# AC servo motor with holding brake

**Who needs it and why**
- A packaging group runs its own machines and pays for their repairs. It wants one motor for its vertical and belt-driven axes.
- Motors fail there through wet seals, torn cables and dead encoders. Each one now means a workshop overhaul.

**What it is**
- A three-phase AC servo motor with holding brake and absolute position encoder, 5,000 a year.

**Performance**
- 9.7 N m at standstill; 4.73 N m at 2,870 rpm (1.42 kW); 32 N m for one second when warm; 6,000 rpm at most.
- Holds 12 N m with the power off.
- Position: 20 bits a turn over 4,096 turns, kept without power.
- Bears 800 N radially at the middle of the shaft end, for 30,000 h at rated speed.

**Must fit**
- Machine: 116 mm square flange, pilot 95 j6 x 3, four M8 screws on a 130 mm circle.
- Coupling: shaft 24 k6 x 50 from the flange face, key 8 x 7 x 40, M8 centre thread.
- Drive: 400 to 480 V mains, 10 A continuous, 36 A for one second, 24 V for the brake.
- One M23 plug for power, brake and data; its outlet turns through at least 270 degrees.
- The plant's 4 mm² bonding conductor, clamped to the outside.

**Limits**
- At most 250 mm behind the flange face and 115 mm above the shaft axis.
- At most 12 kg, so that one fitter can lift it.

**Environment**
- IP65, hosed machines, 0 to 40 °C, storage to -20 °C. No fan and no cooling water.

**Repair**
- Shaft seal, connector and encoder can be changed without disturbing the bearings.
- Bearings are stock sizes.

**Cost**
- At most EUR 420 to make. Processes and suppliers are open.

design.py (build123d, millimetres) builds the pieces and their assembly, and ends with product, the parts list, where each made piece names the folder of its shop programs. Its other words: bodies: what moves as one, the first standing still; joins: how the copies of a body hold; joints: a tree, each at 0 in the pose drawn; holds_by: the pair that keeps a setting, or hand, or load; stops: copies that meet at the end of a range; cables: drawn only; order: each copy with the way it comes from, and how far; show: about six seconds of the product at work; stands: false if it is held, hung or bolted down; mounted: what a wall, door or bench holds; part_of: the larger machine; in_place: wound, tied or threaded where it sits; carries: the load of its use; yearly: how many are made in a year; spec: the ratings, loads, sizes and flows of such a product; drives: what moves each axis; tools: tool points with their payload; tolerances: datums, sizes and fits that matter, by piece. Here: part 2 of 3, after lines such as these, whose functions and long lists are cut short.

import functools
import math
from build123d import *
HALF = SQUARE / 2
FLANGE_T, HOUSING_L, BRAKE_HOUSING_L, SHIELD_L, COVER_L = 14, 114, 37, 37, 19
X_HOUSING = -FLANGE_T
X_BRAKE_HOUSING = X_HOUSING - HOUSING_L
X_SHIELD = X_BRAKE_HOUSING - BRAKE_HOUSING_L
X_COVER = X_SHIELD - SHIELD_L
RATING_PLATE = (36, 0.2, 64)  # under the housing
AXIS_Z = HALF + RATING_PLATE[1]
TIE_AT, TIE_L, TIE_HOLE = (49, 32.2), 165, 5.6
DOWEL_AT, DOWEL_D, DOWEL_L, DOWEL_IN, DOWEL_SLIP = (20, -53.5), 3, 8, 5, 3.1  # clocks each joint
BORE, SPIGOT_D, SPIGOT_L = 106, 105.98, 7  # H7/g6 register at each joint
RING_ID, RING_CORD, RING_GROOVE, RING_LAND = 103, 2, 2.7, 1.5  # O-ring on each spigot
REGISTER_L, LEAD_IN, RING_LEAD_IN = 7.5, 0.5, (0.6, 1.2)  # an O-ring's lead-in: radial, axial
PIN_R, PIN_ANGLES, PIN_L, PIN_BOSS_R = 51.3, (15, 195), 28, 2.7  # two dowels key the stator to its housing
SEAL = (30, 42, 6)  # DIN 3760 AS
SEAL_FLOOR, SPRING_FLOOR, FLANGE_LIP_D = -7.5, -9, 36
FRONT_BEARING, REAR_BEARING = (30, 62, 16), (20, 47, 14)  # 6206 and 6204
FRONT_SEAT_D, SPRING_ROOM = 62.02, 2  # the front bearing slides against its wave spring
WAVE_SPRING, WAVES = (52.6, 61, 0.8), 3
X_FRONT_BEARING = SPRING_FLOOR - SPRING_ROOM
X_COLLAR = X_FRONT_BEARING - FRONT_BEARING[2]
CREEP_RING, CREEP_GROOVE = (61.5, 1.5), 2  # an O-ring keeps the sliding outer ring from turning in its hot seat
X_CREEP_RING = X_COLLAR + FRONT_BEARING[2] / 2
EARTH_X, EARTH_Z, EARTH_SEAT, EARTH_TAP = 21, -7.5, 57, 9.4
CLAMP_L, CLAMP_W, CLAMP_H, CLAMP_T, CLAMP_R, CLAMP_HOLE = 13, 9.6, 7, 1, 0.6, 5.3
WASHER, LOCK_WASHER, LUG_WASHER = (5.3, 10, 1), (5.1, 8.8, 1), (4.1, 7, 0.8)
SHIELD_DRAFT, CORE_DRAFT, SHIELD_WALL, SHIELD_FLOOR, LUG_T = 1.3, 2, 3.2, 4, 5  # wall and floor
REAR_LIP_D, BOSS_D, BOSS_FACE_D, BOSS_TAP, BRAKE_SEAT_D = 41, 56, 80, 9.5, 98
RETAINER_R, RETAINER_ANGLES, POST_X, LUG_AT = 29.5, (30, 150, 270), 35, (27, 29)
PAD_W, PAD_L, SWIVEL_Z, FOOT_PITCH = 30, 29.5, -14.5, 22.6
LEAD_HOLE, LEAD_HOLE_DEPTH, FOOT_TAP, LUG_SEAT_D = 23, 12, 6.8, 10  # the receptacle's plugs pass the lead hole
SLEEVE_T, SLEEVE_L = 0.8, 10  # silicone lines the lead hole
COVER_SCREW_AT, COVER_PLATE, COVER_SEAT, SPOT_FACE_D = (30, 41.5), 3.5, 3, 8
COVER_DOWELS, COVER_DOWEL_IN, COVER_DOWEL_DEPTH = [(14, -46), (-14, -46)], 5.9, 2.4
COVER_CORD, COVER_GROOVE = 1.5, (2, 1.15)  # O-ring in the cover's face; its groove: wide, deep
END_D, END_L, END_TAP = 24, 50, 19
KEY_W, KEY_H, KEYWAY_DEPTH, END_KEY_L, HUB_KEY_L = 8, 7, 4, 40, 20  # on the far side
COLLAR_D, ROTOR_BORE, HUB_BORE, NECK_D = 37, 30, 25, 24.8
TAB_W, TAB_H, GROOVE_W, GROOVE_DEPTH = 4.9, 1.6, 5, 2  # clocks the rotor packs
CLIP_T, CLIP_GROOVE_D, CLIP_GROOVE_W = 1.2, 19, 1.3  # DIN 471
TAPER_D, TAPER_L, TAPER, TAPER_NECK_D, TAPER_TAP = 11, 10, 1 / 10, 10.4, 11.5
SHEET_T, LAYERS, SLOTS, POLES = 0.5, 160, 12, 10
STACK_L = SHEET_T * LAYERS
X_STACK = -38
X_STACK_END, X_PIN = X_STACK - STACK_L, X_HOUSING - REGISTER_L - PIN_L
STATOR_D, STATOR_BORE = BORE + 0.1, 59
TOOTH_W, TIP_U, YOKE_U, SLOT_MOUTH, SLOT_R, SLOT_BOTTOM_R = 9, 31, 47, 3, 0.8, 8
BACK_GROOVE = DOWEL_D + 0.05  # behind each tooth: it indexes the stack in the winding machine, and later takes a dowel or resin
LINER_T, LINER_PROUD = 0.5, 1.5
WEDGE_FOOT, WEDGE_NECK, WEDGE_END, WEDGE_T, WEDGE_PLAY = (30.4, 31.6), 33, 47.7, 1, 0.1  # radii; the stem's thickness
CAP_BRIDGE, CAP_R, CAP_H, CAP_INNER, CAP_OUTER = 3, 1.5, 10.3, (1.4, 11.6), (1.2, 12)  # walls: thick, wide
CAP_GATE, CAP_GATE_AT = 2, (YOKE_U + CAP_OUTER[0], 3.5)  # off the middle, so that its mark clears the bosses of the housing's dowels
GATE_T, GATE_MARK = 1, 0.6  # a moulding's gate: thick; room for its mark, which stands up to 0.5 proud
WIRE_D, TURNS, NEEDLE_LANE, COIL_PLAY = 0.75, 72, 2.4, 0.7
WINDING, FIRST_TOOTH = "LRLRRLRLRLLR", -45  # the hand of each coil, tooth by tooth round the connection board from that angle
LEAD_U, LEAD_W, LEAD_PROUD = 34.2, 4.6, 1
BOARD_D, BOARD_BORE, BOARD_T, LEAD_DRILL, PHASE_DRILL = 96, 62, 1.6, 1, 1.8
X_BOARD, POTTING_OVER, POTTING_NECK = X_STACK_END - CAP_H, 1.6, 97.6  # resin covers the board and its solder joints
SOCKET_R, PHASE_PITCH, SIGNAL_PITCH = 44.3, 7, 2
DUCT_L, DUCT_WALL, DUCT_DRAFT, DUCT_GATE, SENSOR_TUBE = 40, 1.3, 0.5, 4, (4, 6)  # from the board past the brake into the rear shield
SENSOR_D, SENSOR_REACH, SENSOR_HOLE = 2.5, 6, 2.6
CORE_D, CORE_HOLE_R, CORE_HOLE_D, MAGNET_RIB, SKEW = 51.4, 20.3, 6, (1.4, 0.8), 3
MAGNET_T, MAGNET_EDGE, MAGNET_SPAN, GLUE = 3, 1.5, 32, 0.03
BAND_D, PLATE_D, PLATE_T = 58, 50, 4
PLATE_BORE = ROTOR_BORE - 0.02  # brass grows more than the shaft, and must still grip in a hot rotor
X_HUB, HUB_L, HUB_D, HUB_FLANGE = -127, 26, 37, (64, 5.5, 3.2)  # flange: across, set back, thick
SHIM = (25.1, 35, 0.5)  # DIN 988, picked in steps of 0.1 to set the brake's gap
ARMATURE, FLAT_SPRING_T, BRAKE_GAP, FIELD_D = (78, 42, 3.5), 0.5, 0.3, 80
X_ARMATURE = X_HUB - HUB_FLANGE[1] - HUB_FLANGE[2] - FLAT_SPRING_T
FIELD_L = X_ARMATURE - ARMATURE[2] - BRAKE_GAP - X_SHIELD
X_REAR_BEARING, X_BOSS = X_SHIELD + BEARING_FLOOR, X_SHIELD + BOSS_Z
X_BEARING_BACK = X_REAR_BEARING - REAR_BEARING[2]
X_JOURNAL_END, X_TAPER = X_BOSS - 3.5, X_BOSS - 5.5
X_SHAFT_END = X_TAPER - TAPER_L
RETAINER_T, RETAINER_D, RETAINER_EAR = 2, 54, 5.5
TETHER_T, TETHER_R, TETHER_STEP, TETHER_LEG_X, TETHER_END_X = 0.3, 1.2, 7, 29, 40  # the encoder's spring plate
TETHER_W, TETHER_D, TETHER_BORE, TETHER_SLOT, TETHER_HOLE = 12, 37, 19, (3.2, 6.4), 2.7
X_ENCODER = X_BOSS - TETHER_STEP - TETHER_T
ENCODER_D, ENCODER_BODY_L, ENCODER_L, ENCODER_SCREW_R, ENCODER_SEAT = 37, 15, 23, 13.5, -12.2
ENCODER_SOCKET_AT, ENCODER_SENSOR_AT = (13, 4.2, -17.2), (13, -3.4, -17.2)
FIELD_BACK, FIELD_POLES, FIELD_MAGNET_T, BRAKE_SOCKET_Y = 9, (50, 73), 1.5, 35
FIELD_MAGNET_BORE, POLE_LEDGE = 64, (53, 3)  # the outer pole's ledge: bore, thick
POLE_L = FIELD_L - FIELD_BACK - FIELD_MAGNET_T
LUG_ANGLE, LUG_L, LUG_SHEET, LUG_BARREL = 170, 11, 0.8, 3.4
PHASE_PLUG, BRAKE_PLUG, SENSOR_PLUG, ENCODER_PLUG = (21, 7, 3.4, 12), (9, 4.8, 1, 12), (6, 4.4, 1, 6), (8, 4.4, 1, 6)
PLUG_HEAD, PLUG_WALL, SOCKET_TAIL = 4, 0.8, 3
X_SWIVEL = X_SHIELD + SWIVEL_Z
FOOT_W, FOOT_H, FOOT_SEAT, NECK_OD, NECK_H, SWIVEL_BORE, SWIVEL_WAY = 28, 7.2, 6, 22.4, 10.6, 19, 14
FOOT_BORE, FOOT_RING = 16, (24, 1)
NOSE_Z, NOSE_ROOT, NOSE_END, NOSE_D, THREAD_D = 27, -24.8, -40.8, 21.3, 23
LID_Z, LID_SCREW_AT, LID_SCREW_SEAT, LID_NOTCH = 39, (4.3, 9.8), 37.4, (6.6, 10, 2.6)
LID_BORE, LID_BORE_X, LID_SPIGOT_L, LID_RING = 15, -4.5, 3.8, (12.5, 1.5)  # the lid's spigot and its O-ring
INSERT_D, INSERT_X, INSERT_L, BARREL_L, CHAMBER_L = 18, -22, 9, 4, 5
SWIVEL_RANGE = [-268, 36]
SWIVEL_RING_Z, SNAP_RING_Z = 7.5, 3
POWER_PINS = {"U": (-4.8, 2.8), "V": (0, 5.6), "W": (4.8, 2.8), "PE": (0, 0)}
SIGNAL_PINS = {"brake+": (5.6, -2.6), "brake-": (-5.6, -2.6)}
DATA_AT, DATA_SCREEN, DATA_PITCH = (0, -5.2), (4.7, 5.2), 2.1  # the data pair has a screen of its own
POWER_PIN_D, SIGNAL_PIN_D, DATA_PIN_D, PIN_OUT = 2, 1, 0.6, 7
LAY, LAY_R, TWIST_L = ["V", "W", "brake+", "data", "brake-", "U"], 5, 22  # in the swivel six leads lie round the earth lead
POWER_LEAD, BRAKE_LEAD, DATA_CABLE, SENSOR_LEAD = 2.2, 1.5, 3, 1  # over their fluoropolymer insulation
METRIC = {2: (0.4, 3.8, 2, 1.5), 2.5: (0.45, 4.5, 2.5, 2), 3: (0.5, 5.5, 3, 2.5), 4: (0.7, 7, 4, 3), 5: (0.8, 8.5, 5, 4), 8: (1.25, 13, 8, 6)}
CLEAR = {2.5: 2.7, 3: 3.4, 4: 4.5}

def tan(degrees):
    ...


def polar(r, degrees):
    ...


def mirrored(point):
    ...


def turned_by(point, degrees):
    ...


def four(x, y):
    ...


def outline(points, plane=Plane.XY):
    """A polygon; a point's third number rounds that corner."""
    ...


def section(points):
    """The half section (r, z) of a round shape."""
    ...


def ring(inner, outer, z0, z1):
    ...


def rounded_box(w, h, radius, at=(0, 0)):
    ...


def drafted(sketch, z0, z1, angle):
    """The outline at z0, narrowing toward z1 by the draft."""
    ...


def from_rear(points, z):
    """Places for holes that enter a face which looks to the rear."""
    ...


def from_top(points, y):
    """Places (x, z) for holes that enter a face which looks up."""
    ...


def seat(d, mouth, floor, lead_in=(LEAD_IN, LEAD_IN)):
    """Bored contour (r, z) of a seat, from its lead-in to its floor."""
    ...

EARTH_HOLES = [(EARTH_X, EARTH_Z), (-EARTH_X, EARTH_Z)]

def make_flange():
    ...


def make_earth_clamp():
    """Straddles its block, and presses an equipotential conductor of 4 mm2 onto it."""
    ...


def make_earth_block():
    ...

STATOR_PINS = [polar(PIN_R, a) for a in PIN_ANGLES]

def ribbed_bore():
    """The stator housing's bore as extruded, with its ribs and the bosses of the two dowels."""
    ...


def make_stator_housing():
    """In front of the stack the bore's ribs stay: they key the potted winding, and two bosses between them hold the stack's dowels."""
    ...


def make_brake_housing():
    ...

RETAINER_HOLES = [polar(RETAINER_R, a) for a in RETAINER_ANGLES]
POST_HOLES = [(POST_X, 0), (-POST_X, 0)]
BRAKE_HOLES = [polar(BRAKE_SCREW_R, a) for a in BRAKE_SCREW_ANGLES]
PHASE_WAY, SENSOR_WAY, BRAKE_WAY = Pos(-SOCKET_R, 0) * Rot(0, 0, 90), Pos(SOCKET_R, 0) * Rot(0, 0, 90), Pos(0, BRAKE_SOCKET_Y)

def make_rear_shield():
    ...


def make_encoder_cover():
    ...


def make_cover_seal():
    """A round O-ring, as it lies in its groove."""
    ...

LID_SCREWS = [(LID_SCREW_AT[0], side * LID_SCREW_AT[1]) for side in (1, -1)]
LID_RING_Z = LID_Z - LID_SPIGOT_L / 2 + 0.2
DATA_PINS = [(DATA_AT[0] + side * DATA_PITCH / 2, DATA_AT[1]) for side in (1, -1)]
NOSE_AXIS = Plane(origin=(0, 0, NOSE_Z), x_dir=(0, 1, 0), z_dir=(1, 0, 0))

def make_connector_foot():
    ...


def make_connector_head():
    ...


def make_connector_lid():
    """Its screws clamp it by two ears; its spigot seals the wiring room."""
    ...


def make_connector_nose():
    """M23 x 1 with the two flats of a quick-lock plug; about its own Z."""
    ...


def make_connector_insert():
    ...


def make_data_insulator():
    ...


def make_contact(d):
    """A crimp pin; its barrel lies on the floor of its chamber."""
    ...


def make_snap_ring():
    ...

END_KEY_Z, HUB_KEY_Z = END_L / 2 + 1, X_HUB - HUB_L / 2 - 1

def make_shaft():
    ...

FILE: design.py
@functools.cache
def make_rotor_lamination():
    """The tab lies half the skew off a pole, so that the second pack, turned over, is offset by the whole."""
    with BuildPart() as lamination:
        with BuildSketch():
            Circle(CORE_D / 2)
            with PolarLocations(CORE_D / 2, POLES, SKEW / 2 + 180 / POLES):
                Rectangle(2 * MAGNET_RIB[1], MAGNET_RIB[0])
            with PolarLocations(CORE_HOLE_R, POLES, SKEW / 2):
                Circle(CORE_HOLE_D / 2, mode=Mode.SUBTRACT)
            Circle(ROTOR_BORE / 2, mode=Mode.SUBTRACT)
            with Locations((ROTOR_BORE / 2 - TAB_H / 2 + 0.25, 0)):
                Rectangle(TAB_H + 0.5, TAB_W)
        extrude(amount=SHEET_T)
    return lamination.part


def crown(angle):
    """Three points of a magnet's crowned back."""
    edge = CORE_D / 2 + MAGNET_EDGE
    return [polar(edge, angle - MAGNET_SPAN / 2), polar(CORE_D / 2 + MAGNET_T, angle), polar(edge, angle + MAGNET_SPAN / 2)]


@functools.cache
def make_magnet():
    """Magnetised on the finished rotor, north and south outward in turn."""
    back, seat_arc = crown(0), [polar(CORE_D / 2 + GLUE, a * MAGNET_SPAN / 2) for a in (-1, 0, 1)]
    with BuildPart() as magnet:
        with BuildSketch():
            with BuildLine():
                ThreePointArc(*back)
                ThreePointArc(*seat_arc)
                Line(back[0], seat_arc[0])
                Line(back[2], seat_arc[2])
            make_face()
        extrude(amount=STACK_L / 2, dir=(0, 0, -1))
    return magnet.part


@functools.cache
def make_rotor_band():
    """Glass roving in resin, wound over one row of magnets and turned round."""
    crowns = [crown(k * 360 / POLES) for k in range(POLES)]
    with BuildPart() as wrap:
        with BuildSketch():
            Circle(BAND_D / 2)
            with BuildLine():
                for this, following in zip(crowns, crowns[1:] + crowns[:1]):
                    ThreePointArc(*this)
                    Line(this[2], following[0])
            make_face(mode=Mode.SUBTRACT)
        extrude(amount=STACK_L / 2, dir=(0, 0, -1))
    return wrap.part


@functools.cache
def make_balancing_plate():
    inner, outer, c = PLATE_BORE / 2, PLATE_D / 2, LEAD_IN
    with BuildPart() as plate:
        revolve(section([(inner, c), (inner + c, 0), (outer, 0), (outer, PLATE_T - c), (outer - c, PLATE_T), (inner + c, PLATE_T), (inner, PLATE_T - c)]), Axis.Z)
    return plate.part


# ================================================================ stator
TOOTH_ANGLES = [FIRST_TOOTH + k * 360 / SLOTS for k in range(SLOTS)]
SLOT_ANGLES = [k * 360 / SLOTS for k in range(SLOTS)]


def in_slot(u, w):
    """A point u out along a tooth and w across it, as seen from the next slot, which lies along X."""
    c, s = polar(1, -180 / SLOTS)
    return (u * c - w * s, u * s + w * c)


def slot_points():
    """The slot's outline from the bore round to the bore; a third number rounds the corner."""
    half = 180 / SLOTS
    mouth = in_slot(TIP_U, TIP_U * tan(half) - SLOT_MOUTH / 2 / math.cos(math.radians(half)))
    side = [(STATOR_BORE / 2 - 2, mouth[1]), (*mouth, 0.3), (*in_slot(TIP_U, TOOTH_W / 2), SLOT_R), (*in_slot(YOKE_U, TOOTH_W / 2), SLOT_R)]
    return side + [(*in_slot(YOKE_U, YOKE_U * tan(half)), SLOT_BOTTOM_R)] + [(x, -y, *r) for x, y, *r in reversed(side)]


def back_groove():
    """In the back of a tooth that lies along X."""
    with BuildSketch() as notch:
        with Locations((PIN_R + 1, 0)):
            SlotCenterToCenter(2, BACK_GROOVE)
    return notch.sketch


@functools.cache
def make_stator_lamination():
    slot, notch = outline(slot_points()), back_groove()
    with BuildPart() as lamination:
        with BuildSketch():
            Circle(STATOR_D / 2)
            Circle(STATOR_BORE / 2, mode=Mode.SUBTRACT)
            with PolarLocations(0, SLOTS):
                add(slot, mode=Mode.SUBTRACT)
            with PolarLocations(0, SLOTS, FIRST_TOOTH):
                add(notch, mode=Mode.SUBTRACT)
        extrude(amount=SHEET_T)
    return lamination.part


def lane_edge(u):
    """How far the needle's lane lies from a tooth's middle, u out along the tooth."""
    return u * tan(180 / SLOTS) - NEEDLE_LANE / 2 / math.cos(math.pi / SLOTS)


def liner_line(inset):
    """One face of the slot liner, inset from the iron; its lips reach over the teeth's tips to the needle's lane."""
    r, flank, tip, yoke = SLOT_R - inset, TOOTH_W / 2 + inset, TIP_U + inset, YOKE_U - inset
    side = [in_slot(tip, lane_edge(tip)), (*in_slot(tip, flank), r), (*in_slot(yoke, flank), r)]
    return side + [(*in_slot(yoke, yoke * tan(180 / SLOTS)), SLOT_BOTTOM_R - inset)] + [(x, -y, *r) for x, y, *r in reversed(side)]


def liner_outline():
    return outline(liner_line(0) + liner_line(LINER_T)[::-1])


@functools.cache
def make_slot_liner():
    with BuildPart() as liner:
        extrude(liner_outline(), STACK_L / 2 + LINER_PROUD, both=True)
    return liner.part


def wedge_outline():
    foot, neck, stem = (SLOT_MOUTH - WEDGE_PLAY) / 2, (NEEDLE_LANE - WEDGE_PLAY) / 2, WEDGE_T / 2
    side = [(WEDGE_FOOT[0], foot), (WEDGE_FOOT[1], foot), (WEDGE_FOOT[1], neck), (WEDGE_NECK, neck), (WEDGE_NECK + 1, stem), (WEDGE_END, stem)]
    return outline([mirrored(p) for p in side] + side[::-1])


@functools.cache
def make_slot_wedge():
    """Pushed into the needle's lane after winding: its foot shuts the slot's mouth under the liner's lips, and its stem parts the two coils."""
    with BuildPart() as wedge:
        extrude(wedge_outline(), STACK_L / 2 + LINER_PROUD, both=True)
    return wedge.part


CAP_WALLS = [(TIP_U - CAP_INNER[0] / 2, *CAP_INNER), (YOKE_U + CAP_OUTER[0] / 2, *CAP_OUTER)]


@functools.cache
def make_tooth_insulator():
    """Lies on a tooth's end, between the slot liners: a bridge for the wire, and two walls."""
    w, lean = TOOTH_W / 2 - 0.05, CAP_BRIDGE * tan(1)
    with BuildPart() as cap:
        bridge = outline([(w, 0), (w - lean, CAP_BRIDGE, CAP_R), (lean - w, CAP_BRIDGE, CAP_R), (-w, 0)], Plane.YZ.offset(TIP_U - 0.5))
        extrude(bridge, YOKE_U - TIP_U + 1, dir=(1, 0, 0))
        for u, thick, wide in CAP_WALLS:
            add(drafted(rounded_box(thick, wide, 0.5, (u, 0)), 0, CAP_H, 1))
        fillet([e for e in cap.edges() if TIP_U - 0.2 < e.bounding_box().min.X and e.bounding_box().max.X < YOKE_U + 0.2
                and e.bounding_box().size.X < 0.2 and abs(e.center().Y) < w + 0.01 and 0.1 < e.center().Z < CAP_BRIDGE + 0.01], 0.4)
        core = drafted(rounded_box(YOKE_U - TIP_U - 1.6, 2.2, 0.6), 0, CAP_BRIDGE - 1.6, 3)
        with Locations([((TIP_U + YOKE_U) / 2, side * 1.9, 0) for side in (1, -1)]):
            add(core.fillet(0.4, core.faces().sort_by(Axis.Z)[-1].edges()), mode=Mode.SUBTRACT)
    return cap.part


def coil_hull(play):
    """The outside of a coil, which builds up to the needle's lane."""
    w, length = TOOTH_W + 2 * LINER_T, STACK_L + 2 * CAP_BRIDGE
    with BuildPart() as hull:
        for u in (TIP_U + play, YOKE_U - play):
            build = lane_edge(u) - w / 2
            with BuildSketch(Plane.YZ.offset(u)):
                RectangleRounded(w + 2 * build, length + 2 * build, CAP_R + build)
        loft(ruled=True)
    return hull.part


@functools.cache
def make_coil():
    with BuildPart() as coil:
        add(coil_hull(COIL_PLAY))
        with BuildSketch(Plane.YZ):
            RectangleRounded(TOOTH_W + 2 * LINER_T, STACK_L + 2 * CAP_BRIDGE, CAP_R)
        extrude(amount=YOKE_U, mode=Mode.SUBTRACT)
        # Start and finish rise to the connection board
        with BuildSketch(Plane.XY.offset(-STACK_L / 2 - CAP_BRIDGE - 1)):
            with Locations((LEAD_U, LEAD_W), (LEAD_U, -LEAD_W)):
                Circle(WIRE_D / 2)
        extrude(amount=-(CAP_H - CAP_BRIDGE - 1 + BOARD_T + LEAD_PROUD))
    return coil.part


# Holes of the connection board, seen from the rear
COIL_PADS = [turned_by((LEAD_U, side * LEAD_W), a) for a in TOOTH_ANGLES for side in (-1, 1)]
PHASE_PADS = [(SOCKET_R, k * PHASE_PITCH) for k in (-1, 0, 1)]
SENSOR_AT = (-SOCKET_R, 0)  # over a slot between two phases, so that a standing motor warms it at any rotor angle
PHASE_DUCT_AT, SENSOR_TUBE_AT = (Pos(*xy, BOARD_T) * Rot(0, 0, 90) for xy in (PHASE_PADS[1], SENSOR_AT))


@functools.cache
def make_connection_board():
    with BuildPart() as board:
        with BuildSketch():
            Circle(BOARD_D / 2)
            Circle(BOARD_BORE / 2, mode=Mode.SUBTRACT)
            for points, d in ((COIL_PADS, LEAD_DRILL), (PHASE_PADS, PHASE_DRILL), ([SENSOR_AT], SENSOR_HOLE)):
                with Locations(*points):
                    Circle(d / 2, mode=Mode.SUBTRACT)
        extrude(amount=BOARD_T)
    return board.part


@functools.cache
def make_temperature_sensor():
    """An insulated probe with its own leads; it stands in a plain hole of the board, and reaches down between two coil ends."""
    r = SENSOR_D / 2
    with BuildPart() as sensor:
        revolve(section([(0, -SENSOR_REACH), (r, -SENSOR_REACH, 0.8), (r, BOARD_T), (0, BOARD_T)]), Axis.Z)
    return sensor.part


@functools.cache
def make_phase_duct():
    """Stands in the resin on the board. It keeps the phase leads off the brake's armature, and carries their socket into the rear shield."""
    with BuildPart() as duct:
        add(drafted(plug_outline(PHASE_PLUG), 0, DUCT_L, DUCT_DRAFT))
        add(drafted(plug_outline(PHASE_PLUG, DUCT_WALL), 0, DUCT_L, DUCT_DRAFT), mode=Mode.SUBTRACT)
    return duct.part


@functools.cache
def make_sensor_tube():
    """Does the same for the sensor's leads, on the other side of the motor."""
    with BuildPart() as tube:
        revolve(ring(*SENSOR_TUBE, 0, DUCT_L), Axis.Z)
    return tube.part


def across_slot(u):
    """A line from one tooth to the next, at u out along both."""
    return [in_slot(u, 7), in_slot(u, u * tan(180 / SLOTS)), mirrored(in_slot(u, 7))]


def gate_mark(wide):
    """Where the resin sets round the mark of a gate, at the foot of a wall that looks along X."""
    return Solid.make_box(2 * GATE_MARK, wide + 0.4, GATE_T + 0.2, Plane((-GATE_MARK, -wide / 2 - 0.2, 0)))


@functools.cache
def make_potting():
    """Epoxy round the coil ends and over the board, cast against a mandrel in the bore."""
    # It also fills the gaps round coils, wedges and insulators, which are drawn empty
    end, iron, bore = STACK_L / 2 + CAP_H, STACK_L / 2, STATOR_BORE / 2
    back, on_board = end + BOARD_T + POTTING_OVER, Pos(0, 0, -end) * Rot(0, 180, 0)
    step, neck = X_BRAKE_HOUSING + REGISTER_L - X_STACK + iron, POTTING_NECK / 2
    notch, wedge = back_groove(), wedge_outline()
    liner_ends = [outline(across_slot(u0) + across_slot(u1)[::-1]) for u0, u1 in ((TIP_U - 0.1, TIP_U + LINER_T), (YOKE_U - 2 * LINER_T, YOKE_U + 0.1))]
    with BuildPart() as tooth:
        add(coil_hull(0))
        # Room for the insulators' walls: the inner is open to the bore, the outer has its gate mark
        for (u, thick, wide), more in zip(CAP_WALLS, (1, 0)):
            with Locations((u - more / 2, 0)):
                Box(thick + more, wide, 2 * end)
        with Locations(*[Rot(turn, 0, 0) * Pos(*CAP_GATE_AT, iron) for turn in (0, 180)]):
            add(gate_mark(CAP_GATE))
        with BuildSketch(Plane.XY.offset(-end - BOARD_T - LEAD_PROUD)):
            with Locations((LEAD_U, LEAD_W), (LEAD_U, -LEAD_W)):
                Circle(WIRE_D / 2)
        extrude(amount=CAP_H + BOARD_T + LEAD_PROUD)
    with BuildPart() as resin:
        with BuildSketch(Plane.XY.offset(iron)):
            add(ribbed_bore())
            Circle(bore, mode=Mode.SUBTRACT)
        extrude(amount=CAP_H)
        revolve(section([(bore, -back), (neck - LEAD_IN, -back), (neck, LEAD_IN - back), (neck, step), (BORE / 2, step), (BORE / 2, -iron), (bore, -iron)]), Axis.Z)
        # It fills the grooves in the teeth's backs, and so keys the whole length of the stack
        with BuildSketch():
            with PolarLocations(0, SLOTS, FIRST_TOOTH):
                add(notch)
            Circle(BORE / 2, mode=Mode.INTERSECT)
        extrude(amount=iron, both=True)
        with BuildSketch(Plane.XY.offset(iron)):
            with Locations(*[Rot(0, 0, a) * Pos(PIN_R, 0) for a in PIN_ANGLES]):
                Rectangle(2 * BACK_GROOVE, 2 * BACK_GROOVE)
        extrude(amount=X_PIN - X_STACK, mode=Mode.SUBTRACT)
        with PolarLocations(0, SLOTS, FIRST_TOOTH):
            add(tooth.part, mode=Mode.SUBTRACT)
        # Room for the ends of the slot liners and wedges
        with BuildSketch():
            with PolarLocations(0, SLOTS):
                add([*liner_ends, wedge])
        extrude(amount=iron + LINER_PROUD, both=True, mode=Mode.SUBTRACT)
        # Room for the board, the sensor, the duct with its gate mark, and the tube
        revolve(ring(BOARD_BORE, BOARD_D, -end - BOARD_T, -end), Axis.Z, mode=Mode.SUBTRACT)
        add(make_temperature_sensor().moved(on_board * Pos(*SENSOR_AT)), mode=Mode.SUBTRACT)
        with BuildSketch(on_board * PHASE_DUCT_AT):
            add(plug_outline(PHASE_PLUG))
        with BuildSketch(on_board * SENSOR_TUBE_AT):
            Circle(SENSOR_TUBE[1] / 2)
        extrude(amount=POTTING_OVER, mode=Mode.SUBTRACT)
        with Locations(on_board * PHASE_DUCT_AT * Pos(0, PHASE_PLUG[1] / 2) * Rot(0, 0, 90)):
            add(gate_mark(DUCT_GATE), mode=Mode.SUBTRACT)
    return resin.part


# ================================================================ rear bearing's retainer, encoder's spring plate
@functools.cache
def retainer_outline():
    with BuildSketch() as plate:
        Circle(RETAINER_D / 2)
        with Locations(*RETAINER_HOLES):
            Circle(RETAINER_EAR)
        fillet([v for v in plate.vertices() if abs(v.Y) > 0.1 and abs(math.hypot(v.X, v.Y) - RETAINER_D / 2) < 0.01], 3)
        Circle(REAR_LIP_D / 2, mode=Mode.SUBTRACT)
        with Locations(*RETAINER_HOLES):
            Circle(CLEAR[4] / 2, mode=Mode.SUBTRACT)
    return plate.sketch


@functools.cache
def make_bearing_retainer():
    with BuildPart() as retainer:
        extrude(retainer_outline(), RETAINER_T, dir=(0, 0, 1))
    return retainer.part


TETHER_HOLES = [(0, ENCODER_SCREW_R), (0, -ENCODER_SCREW_R)]


@functools.cache
def make_spring_plate():
    """Stiff against turning, soft along and across the shaft; it sits without preload, and its slots let the encoder be aligned."""
    t, r, leg, top = TETHER_T, TETHER_R, TETHER_LEG_X, TETHER_STEP
    half = [(leg + t / 2, 0, r + t), (leg + t / 2, top, r), (TETHER_END_X, top), (TETHER_END_X, top + t), (leg - t / 2, top + t, r + t), (leg - t / 2, t, r)]
    with BuildPart() as plate:
        extrude(section(half + [(-x, *rest) for x, *rest in reversed(half)]), TETHER_W / 2, both=True)
        with BuildSketch():
            Circle(TETHER_D / 2)
        extrude(amount=t)
        with BuildSketch():
            Circle(TETHER_BORE / 2)
            with Locations(*TETHER_HOLES):
                Circle(TETHER_HOLE / 2)
            with Locations(*POST_HOLES):
                SlotOverall(TETHER_SLOT[1], TETHER_SLOT[0], rotation=90)
        extrude(amount=top + t, mode=Mode.SUBTRACT)
    return plate.part


# ================================================================ brake, bought; drawn released
@functools.cache
def make_brake_field():
    """The back and the inner pole."""
    inner, pilot = FIELD_POLES[0] / 2, REAR_LIP_D / 2 - 0.02
    with BuildPart() as field:
        revolve(section([(15, -2), (pilot - LEAD_IN, -2), (pilot, -1.5), (pilot, 0), (FIELD_D / 2, 0), (FIELD_D / 2, FIELD_BACK),
                         (inner, FIELD_BACK), (inner, FIELD_L), (HUB_D / 2 + 1, FIELD_L), (HUB_D / 2 + 1, FIELD_BACK + 1), (15, FIELD_BACK + 1)]), Axis.Z)
        with BuildSketch():
            with Locations(*BRAKE_HOLES):
                Circle(2)
        extrude(amount=8, mode=Mode.SUBTRACT)
    return field.part


@functools.cache
def make_brake_pole():
    """The outer pole stands on the magnet, and no steel joins it to the back. The coil drives the magnet's flux
    off the armature and across the gap round the ledge, which resin fills."""
    (bore, thick), inner, outer = POLE_LEDGE, FIELD_POLES[1] / 2, FIELD_D / 2
    with BuildPart() as pole:
        revolve(section([(bore / 2, 0), (outer, 0), (outer, POLE_L), (inner, POLE_L), (inner, thick), (bore / 2, thick)]), Axis.Z)
    return pole.part


@functools.cache
def make_ring(inner, outer, length):
    with BuildPart() as plain:
        revolve(ring(inner, outer, 0, length), Axis.Z)
    return plain.part


@functools.cache
def make_brake_hub():
    across, back, thick = HUB_FLANGE
    with BuildPart() as hub:
        revolve(section([*seat(HUB_BORE, 0, -HUB_L), (HUB_D / 2, -HUB_L), (HUB_D / 2, -back - thick), (across / 2, -back - thick), (across / 2, -back),
                         (HUB_D / 2, -back), (HUB_D / 2, 0)]), Axis.Z)
        with Locations((HUB_BORE / 2 - KEYWAY_DEPTH + KEY_H / 2 + 0.3, 0)):
            Box(KEY_H, KEY_W + 0.02, 2 * HUB_L, mode=Mode.SUBTRACT)
    return hub.part


# ================================================================ encoder, bought
@functools.cache
def make_encoder_body():
    r = ENCODER_D / 2
    with BuildPart() as body:
        revolve(section([(7.02, 0), (r, 0), (r, -ENCODER_BODY_L), (17, -ENCODER_BODY_L), (17, -13.8), (16.3, -13.8), (16.3, -8), (7.02, -8)]), Axis.Z)
        with BuildSketch():
            with Locations(*TETHER_HOLES):
                Circle(1.25)
        extrude(amount=-6, mode=Mode.SUBTRACT)
    return body.part


@functools.cache
def make_encoder_shaft():
    mouth, floor = X_TAPER - X_ENCODER, X_SHAFT_END - X_ENCODER - 1
    with BuildPart() as hollow:
        revolve(section([(TAPER_D / 2, mouth), (8.5, mouth), (8.5, 0.03), (7, 0.03), (7, -8.03), (10, -8.03), (10, -10), (7, -10), (7, -17), (3.8, -17),
                         (3.8, ENCODER_SEAT), (2.15, ENCODER_SEAT), (2.15, floor), ((TAPER_D - TAPER * (mouth - floor)) / 2, floor)]), Axis.Z)
    return hollow.part


@functools.cache
def make_encoder_board():
    with BuildPart() as board:
        revolve(ring(15.2, 34, -ENCODER_BODY_L, -13.8), Axis.Z)
        with PolarLocations(12, 3, 105, 150, endpoint=True):
            with Locations((0, 0, -ENCODER_BODY_L - 0.6)):
                Box(6, 6, 1.2)
        with Locations((12.3, 0, -12.7)):
            Box(4.5, 6, 2.2)
    return board.part


@functools.cache
def make_encoder_cap():
    r = ENCODER_D / 2
    with BuildPart() as cap:
        revolve(section([(r, -ENCODER_BODY_L), (r, -ENCODER_L, 1.5), (4, -ENCODER_L), (4, 1 - ENCODER_L), (r - 1, 1 - ENCODER_L), (r - 1, -ENCODER_BODY_L)]), Axis.Z)
        with Locations((r, 0, -ENCODER_BODY_L)):
            Box(10, 17, 9, mode=Mode.SUBTRACT)
    return cap.part


# ================================================================ keyed plugs and sockets, bought
def plug_outline(sizes, inset=0):
    wide, deep, corner, _ = sizes
    return rounded_box(wide - 2 * inset, deep - 2 * inset, corner - inset)


def plug_nose(sizes, play):
    """The plug's nose with its key."""
    wide, deep, *_ = sizes
    body = plug_outline(sizes, PLUG_WALL - play / 2)
    with BuildSketch() as nose:
        add(body)
        with Locations((wide / 8, PLUG_WALL - deep / 2)):
            Rectangle(1 + play, PLUG_WALL + play)
    return nose.sketch


def socket_body(sizes):
    high = sizes[3]
    with BuildPart() as socket:
        extrude(plug_outline(sizes), high, dir=(0, 0, 1))
        chamfer(socket.faces().sort_by(Axis.Z)[-1].edges(), 0.3)
        extrude(plug_nose(sizes, 0.04).moved(Pos(0, 0, 1.5)), high, dir=(0, 0, 1), mode=Mode.SUBTRACT)
    return socket.part


@functools.cache
def make_socket(sizes):
    with BuildPart() as socket:
        add(socket_body(sizes))
    return socket.part


@functools.cache
def make_phase_socket():
    """Its tail, with the three crimps, sits in the end of the duct."""
    with BuildPart() as socket:
        add(socket_body(PHASE_PLUG))
        extrude(plug_outline(PHASE_PLUG, DUCT_WALL + DUCT_L * tan(DUCT_DRAFT) + GLUE), SOCKET_TAIL, dir=(0, 0, -1))
    return socket.part


@functools.cache
def make_sensor_socket():
    with BuildPart() as socket:
        add(socket_body(SENSOR_PLUG))
        revolve(ring(0, SENSOR_TUBE[0] - 2 * GLUE, -SOCKET_TAIL, 0), Axis.Z)
    return socket.part


@functools.cache
def make_plug(sizes):
    high = sizes[3]
    with BuildPart() as plug:
        extrude(plug_nose(sizes, 0).moved(Pos(0, 0, 1.6)), high - 1.6, dir=(0, 0, 1))
        extrude(plug_outline(sizes).moved(Pos(0, 0, high)), PLUG_HEAD, dir=(0, 0, 1))
    return plug.part


@functools.cache
def make_earth_lug():
    with BuildPart() as lug:
        with BuildSketch():
            Circle(4)
            with Locations((4, 0)):
                Rectangle(6, 3)
            Circle(2.15, mode=Mode.SUBTRACT)
        extrude(amount=LUG_SHEET)
        with BuildSketch(Plane.YZ.offset(5.5)):
            with Locations((0, LUG_BARREL / 2 + 0.1)):
                Circle(LUG_BARREL / 2)
        extrude(amount=LUG_L - 5.5)
    return lug.part


# ================================================================ standard parts
def races(bore, outside):
    """Pitch radius and ball radius of a deep-groove bearing."""
    return (bore + outside) / 4, 0.15 * (outside - bore)


@functools.cache
def make_inner_ring(bore, outside, width):
    pitch, ball = races(bore, outside)
    land, c = pitch - 0.6 * ball, 0.6
    with BuildPart() as inner:
        with BuildSketch(Plane.XZ):
            Polygon((bore / 2 + c, 0), (land, 0), (land, width), (bore / 2 + c, width), (bore / 2, width - c), (bore / 2, c), align=None)
            with Locations((pitch, width / 2)):
                Circle(ball + 0.01, mode=Mode.SUBTRACT)
        revolve(axis=Axis.Z)
    return inner.part


@functools.cache
def make_outer_ring(bore, outside, width):
    """With its two seals."""
    pitch, ball = races(bore, outside)
    land, lip, r, c = pitch + 0.6 * ball, pitch - 0.6 * ball + 0.1, outside / 2, 0.6
    with BuildPart() as outer:
        with BuildSketch(Plane.XZ):
            Polygon((land, 0), (r - c, 0), (r, c), (r, width - c), (r - c, width), (land, width), (land, width - 0.5), (lip, width - 0.5),
                    (lip, width - 1.2), (land, width - 1.2), (land, 1.2), (lip, 1.2), (lip, 0.5), (land, 0.5), align=None)
            with Locations((pitch, width / 2)):
                Circle(ball + 0.01, mode=Mode.SUBTRACT)
        revolve(axis=Axis.Z)
    return outer.part


@functools.cache
def make_balls(bore, outside, width):
    pitch, ball = races(bore, outside)
    with BuildPart() as balls:
        revolve(ring(2 * pitch - 2.4, 2 * pitch + 2.4, width / 2 - 0.6, width / 2 + 0.6), Axis.Z)
        with Locations((0, 0, width / 2)):
            with PolarLocations(pitch, 8, 0):
                Sphere(ball)
    return balls.part


@functools.cache
def make_wave_spring():
    """Squeezed by 1.3 when fitted; drawn 0.1 into the flange and into the bearing."""
    *across, thick = WAVE_SPRING
    rise = SPRING_ROOM + 0.2 - thick
    heights = [rise / 2 * (1 + math.cos(math.radians(45 * k))) - 0.1 for k in range(8 * WAVES)]
    waves = [Edge.make_spline([Vector(*polar(d / 2, 45 * k / WAVES), z) for k, z in enumerate(heights)], periodic=True) for d in across]
    with BuildPart() as spring:
        add(Solid.extrude(Face.make_surface_from_curves(*waves), (0, 0, thick)))
    return spring.part


@functools.cache
def make_shaft_seal():
    """The sealing lip and its open side look to +Z, out of the motor; grease lies between it and the second lip."""
    lip, r, w = SEAL[0] / 2 - 0.2, SEAL[1] / 2 + 0.04, SEAL[2]
    with BuildPart() as seal:
        revolve(section([(r - 0.4, 0), (r, 0.8), (r, w), (r - 1.5, w), (r - 1.5, 1.3), (16.8, 1.3), (17.4, 3.2), (17.4, w - 0.8), (15.8, w - 0.8),
                         (lip, w - 2.2), (15.8, 1.8), (15.8, 1.2), (lip + 0.1, 0.6), (lip + 0.1, 0.2), (16.2, 0)]), Axis.Z)
    return seal.part


@functools.cache
def make_o_ring(bore, cord):
    with BuildPart() as o_ring:
        Torus((bore + cord) / 2, cord / 2)
    return o_ring.part


@functools.cache
def make_circlip():
    with BuildPart() as clip:
        with BuildSketch():
            with Locations((0, -0.5)):
                Circle(11.6)
            with Locations((2.7, 11.3), (-2.7, 11.3)):
                Circle(2.1)
                Circle(1, mode=Mode.SUBTRACT)
            Circle(CLIP_GROOVE_D / 2, mode=Mode.SUBTRACT)
            with Locations((0, 11)):
                Rectangle(1.6, 8, mode=Mode.SUBTRACT)
        extrude(amount=CLIP_T)
    return clip.part


@functools.cache
def make_key(length):
    with BuildPart() as key:
        with BuildSketch(Plane.YZ):
            SlotOverall(length, KEY_W, rotation=90)
        extrude(amount=KEY_H)
        chamfer(key.edges().filter_by(Plane.YZ), 0.3)
    return key.part


@functools.cache
def make_dowel(length):
    r, c = DOWEL_D / 2, DOWEL_D / 10
    with BuildPart() as dowel:
        revolve(section([(0, 0), (r - c, 0), (r, c), (r, length - c), (r - c, length), (0, length)]), Axis.Z)
    return dowel.part


def shank(d, length):
    return [(d / 2, 0), (d / 2, 0.12 * d - length), (0.38 * d, -length), (0, -length)]

@functools.cache
def make_cap_screw(d, length):
    _, across, high, key = METRIC[d]
    with BuildPart() as screw:
        revolve(section([(0, high), (across / 2 - 0.08 * d, high), (across / 2, 0.9 * high), (across / 2, 0), *shank(d, length)]), Axis.Z)
        with BuildSketch(Plane.XY.offset(high)):
            RegularPolygon(key / 2, 6, major_radius=False)
        extrude(amount=-0.55 * high, mode=Mode.SUBTRACT)
    return screw.part


@functools.cache
def make_pan_screw(d, length):
    across, high = {2.5: (5, 2.1), 3: (5.6, 2.4)}[d]
    with BuildPart() as screw:
        revolve(section([(0, high), (across / 2, high, 0.55 * high), (across / 2, 0), *shank(d, length)]), Axis.Z)
        with BuildSketch(Plane.XY.offset(high)):
            Rectangle(d, 0.25 * d)
            Rectangle(0.25 * d, d)
        extrude(amount=-0.6 * high, mode=Mode.SUBTRACT)
    return screw.part


@functools.cache
def make_rating_plate():
    wide, thick, long = RATING_PLATE
    with BuildPart() as plate:
        with BuildSketch(Plane.XZ):
            RectangleRounded(wide, long, 2)
        extrude(amount=thick)
    return plate.part


# ================================================================ assembly
AXIS = Plane(origin=(0, 0, AXIS_Z), x_dir=(0, 1, 0), z_dir=(1, 0, 0)).location
SWIVEL = Pos(X_SWIVEL, 0, AXIS_Z + HALF)
X_STACK_MID = X_STACK - STACK_L / 2
X_POLE = X_SHIELD + FIELD_BACK + FIELD_MAGNET_T
TURN_OVER = Rot(180, 0, 0)


def at(x, angle=0):
    """On the motor's axis, x from the flange face."""
    return AXIS * Pos(0, 0, x) * Rot(0, 0, angle)


def rearward(points, x):
    """Places for screws that are driven from the rear."""
    return [AXIS * place for place in from_rear(points, x)]


ON_BOARD = at(X_BOARD) * Rot(0, 180, 0)
PHASE_SOCKET, SENSOR_SOCKET = (ON_BOARD * foot * Pos(0, 0, DUCT_L) for foot in (PHASE_DUCT_AT, SENSOR_TUBE_AT))
BRAKE_SOCKET = at(X_SHIELD) * BRAKE_WAY * TURN_OVER
FAR_EARTH, NEAR_EARTH = (AXIS * place for place in from_top(EARTH_HOLES, EARTH_SEAT))
ENCODER_SOCKET, ENCODER_SENSOR = (at(X_ENCODER) * Plane(origin=p, x_dir=(0, -1, 0), z_dir=(1, 0, 0)).location for p in (ENCODER_SOCKET_AT, ENCODER_SENSOR_AT))
EARTH_LUG = rearward([LUG_AT], X_BOSS)[0] * Rot(0, 0, -LUG_ANGLE)
NOSE = SWIVEL * NOSE_AXIS.location
RING_MIDDLE = RING_LAND + RING_GROOVE / 2
DOWELS = [*[(DOWEL_AT, x) for x in (X_HOUSING + DOWEL_IN - DOWEL_L, X_BRAKE_HOUSING - DOWEL_IN, X_SHIELD - DOWEL_IN)],
          *[(xy, X_COVER + COVER_DOWEL_IN - DOWEL_L) for xy in COVER_DOWELS]]
ROWS = [(X_STACK, SKEW / 2), (X_STACK_MID, -SKEW / 2)]
PACK = LAYERS // 2
SHEETS = [X_STACK - k * SHEET_T for k in range(LAYERS)]

if __name__ == "__main__":
    assembly = Compound(children=[
        at(0) * make_flange(),  # Flange-1
        at(X_HOUSING) * make_stator_housing(),  # Stator housing-1
        at(X_BRAKE_HOUSING) * make_brake_housing(),  # Brake housing-1
        at(X_SHIELD) * make_rear_shield(),  # Rear shield-1
        at(X_COVER) * make_encoder_cover(),  # Encoder cover-1
        at(X_COVER - COVER_GROOVE[1] + COVER_CORD / 2) * make_cover_seal(),  # Cover seal-1
        SWIVEL * Pos(0, 0, -SLEEVE_L) * make_ring(LEAD_HOLE - 2 * (GLUE + SLEEVE_T), LEAD_HOLE - 2 * GLUE, SLEEVE_L),  # Lead sleeve-1
        *[place * make_cap_screw(5, TIE_L) for place in rearward(four(*TIE_AT), X_SHIELD - LUG_T)],  # Tie screw
        *[place * make_cap_screw(4, 10) for place in rearward(four(*COVER_SCREW_AT), X_COVER - COVER_SEAT)],  # Cover screw
        *[at(x) * make_o_ring(RING_ID, RING_CORD) for x in (X_HOUSING - RING_MIDDLE, X_BRAKE_HOUSING + RING_MIDDLE, X_SHIELD + RING_MIDDLE)],  # Housing seal
        *[at(x) * Pos(*xy) * make_dowel(DOWEL_L) for xy, x in DOWELS],  # Dowel
        at(X_HOUSING - HOUSING_L / 2) * Pos(0, -HALF) * make_rating_plate(),  # Rating plate-1
        FAR_EARTH * make_earth_block(),  # Earth block-1
        FAR_EARTH * make_earth_clamp(),  # Earth clamp-1
        FAR_EARTH * Pos(0, 0, CLAMP_H) * make_ring(*LOCK_WASHER),  # Lock washer-1
        FAR_EARTH * Pos(0, 0, CLAMP_H + LOCK_WASHER[2]) * make_cap_screw(5, 16),  # Clamp screw-1
        NEAR_EARTH * make_ring(*WASHER),  # Earth washer-1
        NEAR_EARTH * Pos(0, 0, WASHER[2]) * make_ring(*LOCK_WASHER),  # Lock washer-2
        NEAR_EARTH * Pos(0, 0, WASHER[2] + LOCK_WASHER[2]) * make_cap_screw(5, 10),  # Earth screw-1
        # stator
        *[at(x - SHEET_T) * make_stator_lamination() for x in SHEETS],  # Stator lamination
        *[at(X_PIN) * Pos(*xy) * make_dowel(PIN_L) for xy in STATOR_PINS],  # Stator dowel
        *[at(X_STACK_MID, a) * make_slot_liner() for a in SLOT_ANGLES],  # Slot liner
        *[at(X_STACK_MID, a) * make_slot_wedge() for a in SLOT_ANGLES],  # Slot wedge
        *[at(x, a) * turn * make_tooth_insulator() for x, turn in ((X_STACK, Location()), (X_STACK_END, TURN_OVER)) for a in TOOTH_ANGLES],  # Tooth insulator
        *[at(X_STACK_MID, 180 - a) * make_coil() for a, hand in zip(TOOTH_ANGLES, WINDING) if hand == "R"],  # Right-hand coil
        *[at(X_STACK_MID, 180 - a) * make_coil() for a, hand in zip(TOOTH_ANGLES, WINDING) if hand == "L"],  # Left-hand coil
        at(X_STACK_MID) * make_potting(),  # Potting-1
        ON_BOARD * make_connection_board(),  # Connection board-1
        ON_BOARD * Pos(*SENSOR_AT) * make_temperature_sensor(),  # Temperature sensor-1
        ON_BOARD * PHASE_DUCT_AT * make_phase_duct(),  # Phase duct-1
        PHASE_SOCKET * make_phase_socket(),  # Phase socket-1
        PHASE_SOCKET * make_plug(PHASE_PLUG),  # Phase plug-1
        ON_BOARD * SENSOR_TUBE_AT * make_sensor_tube(),  # Sensor tube-1
        SENSOR_SOCKET * make_sensor_socket(),  # Sensor socket-1
        *[place * make_plug(SENSOR_PLUG) for place in (SENSOR_SOCKET, ENCODER_SENSOR)],  # Sensor plug
        # rotor
        at(0) * make_shaft(),  # Shaft-1
        at(END_KEY_Z) * Pos(END_D / 2 - KEYWAY_DEPTH, 0) * make_key(END_KEY_L),  # Shaft key-1
        *[at(x - SHEET_T if k < PACK else x) * (Location() if k < PACK else TURN_OVER) * make_rotor_lamination() for k, x in enumerate(SHEETS)],  # Rotor lamination
        *[at(x, skew + k * 360 / POLES) * make_magnet() for x, skew in ROWS for k in range(POLES)],  # Magnet
        *[at(x, skew) * make_rotor_band() for x, skew in ROWS],  # Rotor band
        *[place * make_balancing_plate() for place in (at(X_STACK), at(X_STACK_END) * TURN_OVER)],  # Balancing plate
        # bearings and shaft seal
        at(SEAL_FLOOR) * make_shaft_seal(),  # Shaft seal-1
        at(X_FRONT_BEARING) * make_wave_spring(),  # Wave spring-1
        at(X_CREEP_RING) * make_o_ring(*CREEP_RING),  # Bearing O-ring-1
        at(X_COLLAR) * make_outer_ring(*FRONT_BEARING),  # Front bearing outer-1
        at(X_COLLAR) * make_balls(*FRONT_BEARING),  # Front bearing balls-1
        at(X_COLLAR) * make_inner_ring(*FRONT_BEARING),  # Front bearing inner-1
        at(X_BEARING_BACK) * make_outer_ring(*REAR_BEARING),  # Rear bearing outer-1
        at(X_BEARING_BACK) * make_balls(*REAR_BEARING),  # Rear bearing balls-1
        at(X_BEARING_BACK) * make_inner_ring(*REAR_BEARING),  # Rear bearing inner-1
        at(X_BEARING_BACK - CLIP_T) * make_circlip(),  # Circlip-1
        at(X_BEARING_BACK - RETAINER_T) * make_bearing_retainer(),  # Bearing retainer-1
        *[place * make_cap_screw(4, 10) for place in rearward(RETAINER_HOLES, X_BEARING_BACK - RETAINER_T)],  # Retainer screw
        # brake
        at(X_SHIELD) * make_brake_field(),  # Brake field body-1
        at(X_SHIELD + FIELD_BACK) * make_ring(FIELD_MAGNET_BORE, FIELD_D, FIELD_MAGNET_T),  # Brake magnet-1
        at(X_POLE) * make_brake_pole(),  # Brake outer pole-1
        at(X_POLE + POLE_LEDGE[1]) * make_ring(*FIELD_POLES, POLE_L - POLE_LEDGE[1] - 1),  # Brake coil-1
        BRAKE_SOCKET * make_socket(BRAKE_PLUG),  # Brake socket-1
        BRAKE_SOCKET * make_plug(BRAKE_PLUG),  # Brake plug-1
        *[place * make_cap_screw(4, 10) for place in rearward(BRAKE_HOLES, X_SHIELD - SHIELD_FLOOR)],  # Brake screw
        at(X_HUB) * make_ring(*SHIM),  # Brake shim-1
        at(X_HUB) * make_brake_hub(),  # Brake hub-1
        at(X_ARMATURE) * make_ring(ARMATURE[1] + 2, HUB_FLANGE[0], FLAT_SPRING_T),  # Brake flat spring-1
        at(X_ARMATURE - ARMATURE[2]) * make_ring(ARMATURE[1], ARMATURE[0], ARMATURE[2]),  # Brake armature-1
        at(HUB_KEY_Z) * Pos(HUB_BORE / 2 - KEYWAY_DEPTH, 0) * make_key(HUB_KEY_L),  # Hub key-1
        # encoder
        at(X_ENCODER) * make_encoder_body(),  # Encoder body-1
        at(X_ENCODER) * make_encoder_shaft(),  # Encoder shaft-1
        at(X_ENCODER - 11) * make_ring(14, 30, 1),  # Code disc-1
        at(X_ENCODER) * make_encoder_board(),  # Encoder board-1
        at(X_ENCODER) * make_encoder_cap(),  # Encoder cap-1
        ENCODER_SOCKET * make_socket(ENCODER_PLUG),  # Encoder socket-1
        ENCODER_SOCKET * make_plug(ENCODER_PLUG),  # Encoder plug-1
        ENCODER_SENSOR * make_socket(SENSOR_PLUG),  # Encoder sensor socket-1
        rearward([(0, 0)], X_ENCODER + ENCODER_SEAT)[0] * make_cap_screw(4, 14),  # Encoder screw-1
        at(X_ENCODER) * make_spring_plate(),  # Spring plate-1
        *[at(X_ENCODER + TETHER_T) * Pos(*xy) * make_cap_screw(2.5, 5) for xy in TETHER_HOLES],  # Spring plate screw
        *[place * make_pan_screw(3, 8) for place in rearward(POST_HOLES, X_BOSS - TETHER_T)],  # Tab screw
        EARTH_LUG * make_earth_lug(),  # Earth lug-1
        EARTH_LUG * Pos(0, 0, LUG_SHEET) * make_ring(*LUG_WASHER),  # Lug washer-1
        EARTH_LUG * Pos(0, 0, LUG_SHEET + LUG_WASHER[2]) * make_cap_screw(4, 10),  # Lug screw-1
        # connector
        SWIVEL * make_connector_foot(),  # Connector foot-1
        SWIVEL * Pos(0, 0, 0.25) * make_o_ring(*FOOT_RING),  # Foot seal-1
        *[SWIVEL * Pos(x, y, FOOT_SEAT) * make_pan_screw(3, 12) for x, y in four(FOOT_PITCH / 2, FOOT_PITCH / 2)],  # Foot screw
        SWIVEL * make_connector_head(),  # Connector head-1
        SWIVEL * Pos(0, 0, SWIVEL_RING_Z) * make_o_ring(16.5, 1.5),  # Swivel seal-1
        SWIVEL * Pos(0, 0, SNAP_RING_Z) * make_snap_ring(),  # Snap ring-1
        SWIVEL * make_connector_lid(),  # Connector lid-1
        SWIVEL * Pos(LID_BORE_X, 0, LID_RING_Z) * make_o_ring(*LID_RING),  # Lid seal-1
        *[SWIVEL * Pos(x, y, LID_SCREW_SEAT) * make_pan_screw(2.5, 6) for x, y in LID_SCREWS],  # Lid screw
        NOSE * make_connector_nose(),  # Connector nose-1
        NOSE * Pos(0, 0, NOSE_ROOT - 1.95) * make_o_ring(20.5, 1.5),  # Nose seal-1
        NOSE * Pos(0, 0, INSERT_X) * make_connector_insert(),  # Connector insert-1
        *[NOSE * Pos(*xy, INSERT_X) * make_contact(POWER_PIN_D) for xy in POWER_PINS.values()],  # Power contact
        *[NOSE * Pos(*xy, INSERT_X) * make_contact(SIGNAL_PIN_D) for xy in SIGNAL_PINS.values()],  # Signal contact
        NOSE * Pos(*DATA_AT, INSERT_X - INSERT_L - PIN_OUT) * make_ring(*DATA_SCREEN, PIN_OUT + INSERT_L + CHAMBER_L),  # Data screen-1
        NOSE * Pos(0, 0, INSERT_X) * make_data_insulator(),  # Data insulator-1
        *[NOSE * Pos(*xy, INSERT_X) * make_contact(DATA_PIN_D) for xy in DATA_PINS],  # Data contact
    ])


# ================================================================ product
def copies(name, count=1, first=1):
    return [f"{name}-{k}" for k in range(first, first + count)]


def one(*names):
    return [f"{name}-1" for name in names]


def put(names, way=None, travel=0):
    return {"put": names, "from": way, "travel": travel} if way else {"put": names}


def each(names, way, travel):
    return [put([name], way, travel) for name in names]


def thread(d, start, end):
    return {"male": False, "d": d, "pitch": METRIC[d][0], "from": list(start), "to": list(end)}


def fit(d, z, size):
    """The band of a round face, on its size as drawn."""
    return {"at": [0, d / 2, z], "size": size}


def seat_fit(journal_seat, size):
    d, shoulder, end, _ = journal_seat
    return fit(d, (shoulder + end) / 2, size)


def spigot_fits(z, way):
    """The lands on both sides of the O-ring."""
    return [fit(SPIGOT_D, z + way * land, "js6") for land in (RING_LAND / 2, SPIGOT_L - 2 * LEAD_IN)]


def made(folder, material, finish, **more):
    return {"folder": folder, "material": material, "finish": finish, **more}


def bought(name, material, finish, grams=None, **more):
    return {"bought": name, "material": material, "finish": finish, **({"grams": grams} if grams else {}), **more}


FRONT, REAR, UP, DOWN, FAR, NEAR = [1, 0, 0], [-1, 0, 0], [0, 0, 1], [0, 0, -1], [0, 1, 0], [0, -1, 0]
PAINT = "#201f1d paint"
SHAFT_K6, PILOT_J6, SEAT_J7 = [-0.008, 0.005], [-0.009, 0.013], [-0.011, 0.014]  # ISO 286, from the sizes as drawn
ROTOR_BORE_BAND = [-0.032, 0.032]  # as punched; the packs stay tight on the shaft
BRAKE_FIELD = "permanent-magnet holding brake 15 N m, 24 V 0.75 A: field half"
BRAKE_ARMATURE = "permanent-magnet holding brake 15 N m: armature half"
ENCODER = "absolute multiturn encoder 37 mm, 20 bit, 4096 turns, 7 to 12 V, taper 1:10"
RECEPTACLE = "M23 rotatable angled receptacle, 630 V 30 A continuous, 4 power and 2 signal contacts, 1 screened data pair"
BEARING_PARTS = ("outer", "balls", "inner")
STATOR_SHEETS, ROTOR_SHEETS = copies("Stator lamination", LAYERS), copies("Rotor lamination", LAYERS)
COILS = copies("Right-hand coil", WINDING.count("R")) + copies("Left-hand coil", WINDING.count("L"))
MAGNETS, LINERS, CAPS = copies("Magnet", 2 * POLES), copies("Slot liner", SLOTS), copies("Tooth insulator", 2 * SLOTS)
WEDGES = copies("Slot wedge", SLOTS)
LOCKED_SCREWS = [("Encoder screw", 1, "Shaft-1"), ("Brake screw", 4, "Brake field body-1"), ("Spring plate screw", 2, "Encoder body-1"),
                 ("Retainer screw", 3, "Rear shield-1"), ("Tab screw", 2, "Rear shield-1"), ("Foot screw", 4, "Rear shield-1"), ("Cover screw", 4, "Rear shield-1")]
FIELD_HALF = one("Brake field body", "Brake magnet", "Brake outer pole", "Brake coil", "Brake socket")
ARMATURE_HALF = one("Brake hub", "Brake flat spring", "Brake armature")
ENCODER_PARTS = one("Encoder body", "Encoder shaft", "Code disc", "Encoder board", "Encoder cap", "Encoder socket", "Encoder sensor socket")
HEAD_PARTS = [*one("Connector head", "Connector nose", "Connector insert", "Data screen", "Data insulator"),
              *copies("Power contact", 4), *copies("Signal contact", 2), *copies("Data contact", 2)]


def spot(x, across, up):
    """A point x along the motor, across and up from its axis."""
    return [x, across, AXIS_Z + up]


def place_of(location, *offset):
    return list((location * Pos(*offset)).position)


def cable(d, colour, start, way, bow, end):
    """From start along way, through the points of its bow (x from the swivel, across, up), to the points of its end."""
    points = [start, *[spot(X_SWIVEL + x, across, up) for x, across, up in bow], end[0][1]]
    ways = [way, *[list((Vector(after) - Vector(before)).normalized()) for before, after in zip(points, points[2:])]]
    return {"d": d, "finish": f"{colour} plastic", "through": [*[["frame", point, along] for point, along in zip(points, ways)], *end]}


def plug_top(socket, sizes, pole=0):
    return place_of(socket, pole, 0, sizes[3] + PLUG_HEAD)


def to_contact(pin):
    """Up through the swivel to a contact. The leads lie straight with the head in the middle of its range."""
    r, angle = (LAY_R, LAY.index(pin) * 360 / len(LAY)) if pin in LAY else (0, 0)
    back = place_of(NOSE, *{**POWER_PINS, **SIGNAL_PINS, "data": DATA_AT}[pin], INSERT_X + (CHAMBER_L if pin == "data" else BARREL_L))
    return [["frame", place_of(SWIVEL, *polar(r, angle + sum(SWIVEL_RANGE) / 2), -TWIST_L / 2), UP],
            ["head", place_of(SWIVEL, *polar(r, angle), TWIST_L / 2), UP], ["head", back, REAR]]


def through_duct(d, colour, socket, pole):
    return cable(d, colour, place_of(socket, pole, 0, -DUCT_L), REAR, [], [["frame", place_of(socket, pole, 0, -SOCKET_TAIL), REAR]])


def phase_leads(pin, pole, colour, bow):
    """From the board to the socket, and from the plug to the receptacle."""
    return [through_duct(POWER_LEAD, colour, PHASE_SOCKET, pole * PHASE_PITCH),
            cable(POWER_LEAD, colour, plug_top(PHASE_SOCKET, PHASE_PLUG, pole * PHASE_PITCH), REAR, bow, to_contact(pin))]


def brake_lead(pin, pole, colour, bow):
    return cable(BRAKE_LEAD, colour, plug_top(BRAKE_SOCKET, BRAKE_PLUG, pole * SIGNAL_PITCH), REAR, bow, to_contact(pin))


def sensor_leads(pole):
    """From the sensor to its socket, and from the plug there to the encoder."""
    side = pole * SIGNAL_PITCH / 2
    return [through_duct(SENSOR_LEAD, "white", SENSOR_SOCKET, pole * 0.6 * SENSOR_LEAD),
            cable(SENSOR_LEAD, "white", plug_top(SENSOR_SOCKET, SENSOR_PLUG, side), REAR, [(-20, 39, side - 2)],
                  [["frame", plug_top(ENCODER_SENSOR, SENSOR_PLUG, -side), NEAR]])]


product = {
    "name": "Synchronous servo motor with holding brake, 116 mm flange",
    "yearly": 5000,
    "part_of": "machine axis",
    "stands": False,
    "mounted": ["Flange-1"],
    "pieces": {
        "Flange": made("flange", "aluminium A356", PAINT),
        "Stator housing": made("stator_housing", "aluminium 6063-T6", PAINT),
        "Brake housing": made("brake_housing", "aluminium 6063-T6", PAINT),
        "Rear shield": made("rear_shield", "aluminium A356", PAINT),
        "Encoder cover": made("encoder_cover", "aluminium A380", PAINT),
        "Earth clamp": made("earth_clamp", "steel DC01", "blackened steel"),
        "Earth block": made("earth_block", "mild steel S235", "blackened steel"),
        "Stator lamination": made("stator_lamination", "electrical steel M400-50A", "steel"),
        "Slot liner": made("slot_liner", "PPSU", "#d9b45a plastic"),
        "Slot wedge": made("slot_wedge", "PPSU", "#d9b45a plastic"),
        "Tooth insulator": made("tooth_insulator", "PPS-GF40", "#e6d9b0 plastic"),
        "Phase duct": made("phase_duct", "PPS-GF40", "#e6d9b0 plastic"),
        "Sensor tube": made("sensor_tube", "PPSU", "#d9b45a plastic"),
        "Connection board": made("connection_board", "FR4", "green plastic"),
        "Shaft": made("shaft", "steel C45", "steel"),
        "Rotor lamination": made("rotor_lamination", "electrical steel M400-50A", "steel"),
        "Balancing plate": made("balancing_plate", "brass C360", "brass"),
        "Bearing retainer": made("bearing_retainer", "structural steel S355", "zinc steel"),
        "Spring plate": made("spring_plate", "stainless spring steel 301", "stainless steel", flexible=True),
        **{f"{hand}-hand coil": bought(f"enamelled copper wire {WIRE_D} mm, class F, {TURNS} turns wound {hand.lower()}-handed on the tooth", "copper", "copper", 60)
           for hand in ("Right", "Left")},
        "Potting": bought("two-part epoxy potting resin, class F", "epoxy", "clear", 165),
        # Peak current drives 710 kA/m against the magnets' edges; grade UH bears 970 at 120 degrees and 770 at 140
        "Magnet": bought("sintered NdFeB arc magnet N42UH, 40 x 15 x 3", "neodymium", "nickel", 11.2),
        "Rotor band": bought("glass-fibre banding tape in epoxy, class F", "glass fibre", "#cdbb7a plastic", 12),
        "Temperature sensor": bought("Pt1000 temperature sensor with leads, reinforced insulation", "ceramic", "white plastic", 0.3),
        "Phase socket": bought("keyed crimp socket, 3 poles, 3 mm contacts, 630 V 40 A", "PPS-GF40", "#e6d9b0 plastic", 5),
        "Phase plug": bought("keyed crimp plug, 3 poles, 3 mm contacts, 630 V 40 A", "PPS-GF40", "#e6d9b0 plastic", 5),
        "Brake plug": bought("keyed crimp plug, 2 poles, 50 V 5 A", "PPS-GF40", "#e6d9b0 plastic", 0.8),
        "Sensor socket": bought("keyed crimp socket, 2 poles, 2 mm pitch", "PPS-GF40", "#e6d9b0 plastic", 0.3),
        "Sensor plug": bought("keyed crimp plug, 2 poles, 2 mm pitch", "PPS-GF40", "#e6d9b0 plastic", 0.3),
        "Encoder plug": bought("keyed crimp plug, 2 poles and screen, 2 mm pitch", "PPS-GF40", "#e6d9b0 plastic", 0.5),
        **{f"Front bearing {part}": bought("ball bearing 6206-2RZ 30x62x16", "bearing steel 100Cr6", "steel", grams)
           for part, grams in zip(BEARING_PARTS, (102, 38, 60))},
        **{f"Rear bearing {part}": bought("ball bearing 6204-2RZ 20x47x14", "bearing steel 100Cr6", "steel", grams)
           for part, grams in zip(BEARING_PARTS, (55, 21, 31))},
        "Wave spring": bought("wave spring washer 61 x 52.6 x 0.8, 3 waves, free height 3.3, 150 N at 2", "spring steel", "blackened steel", 4.7, flexible=True),
        "Circlip": bought("circlip DIN 471 20 x 1.2", "spring steel", "blackened steel", 1.4, flexible=True),
        "Shaft seal": bought("radial shaft seal DIN 3760 AS 30x42x6, greased between its lips", "rubber FKM", "#4a2f24 rubber", 7),
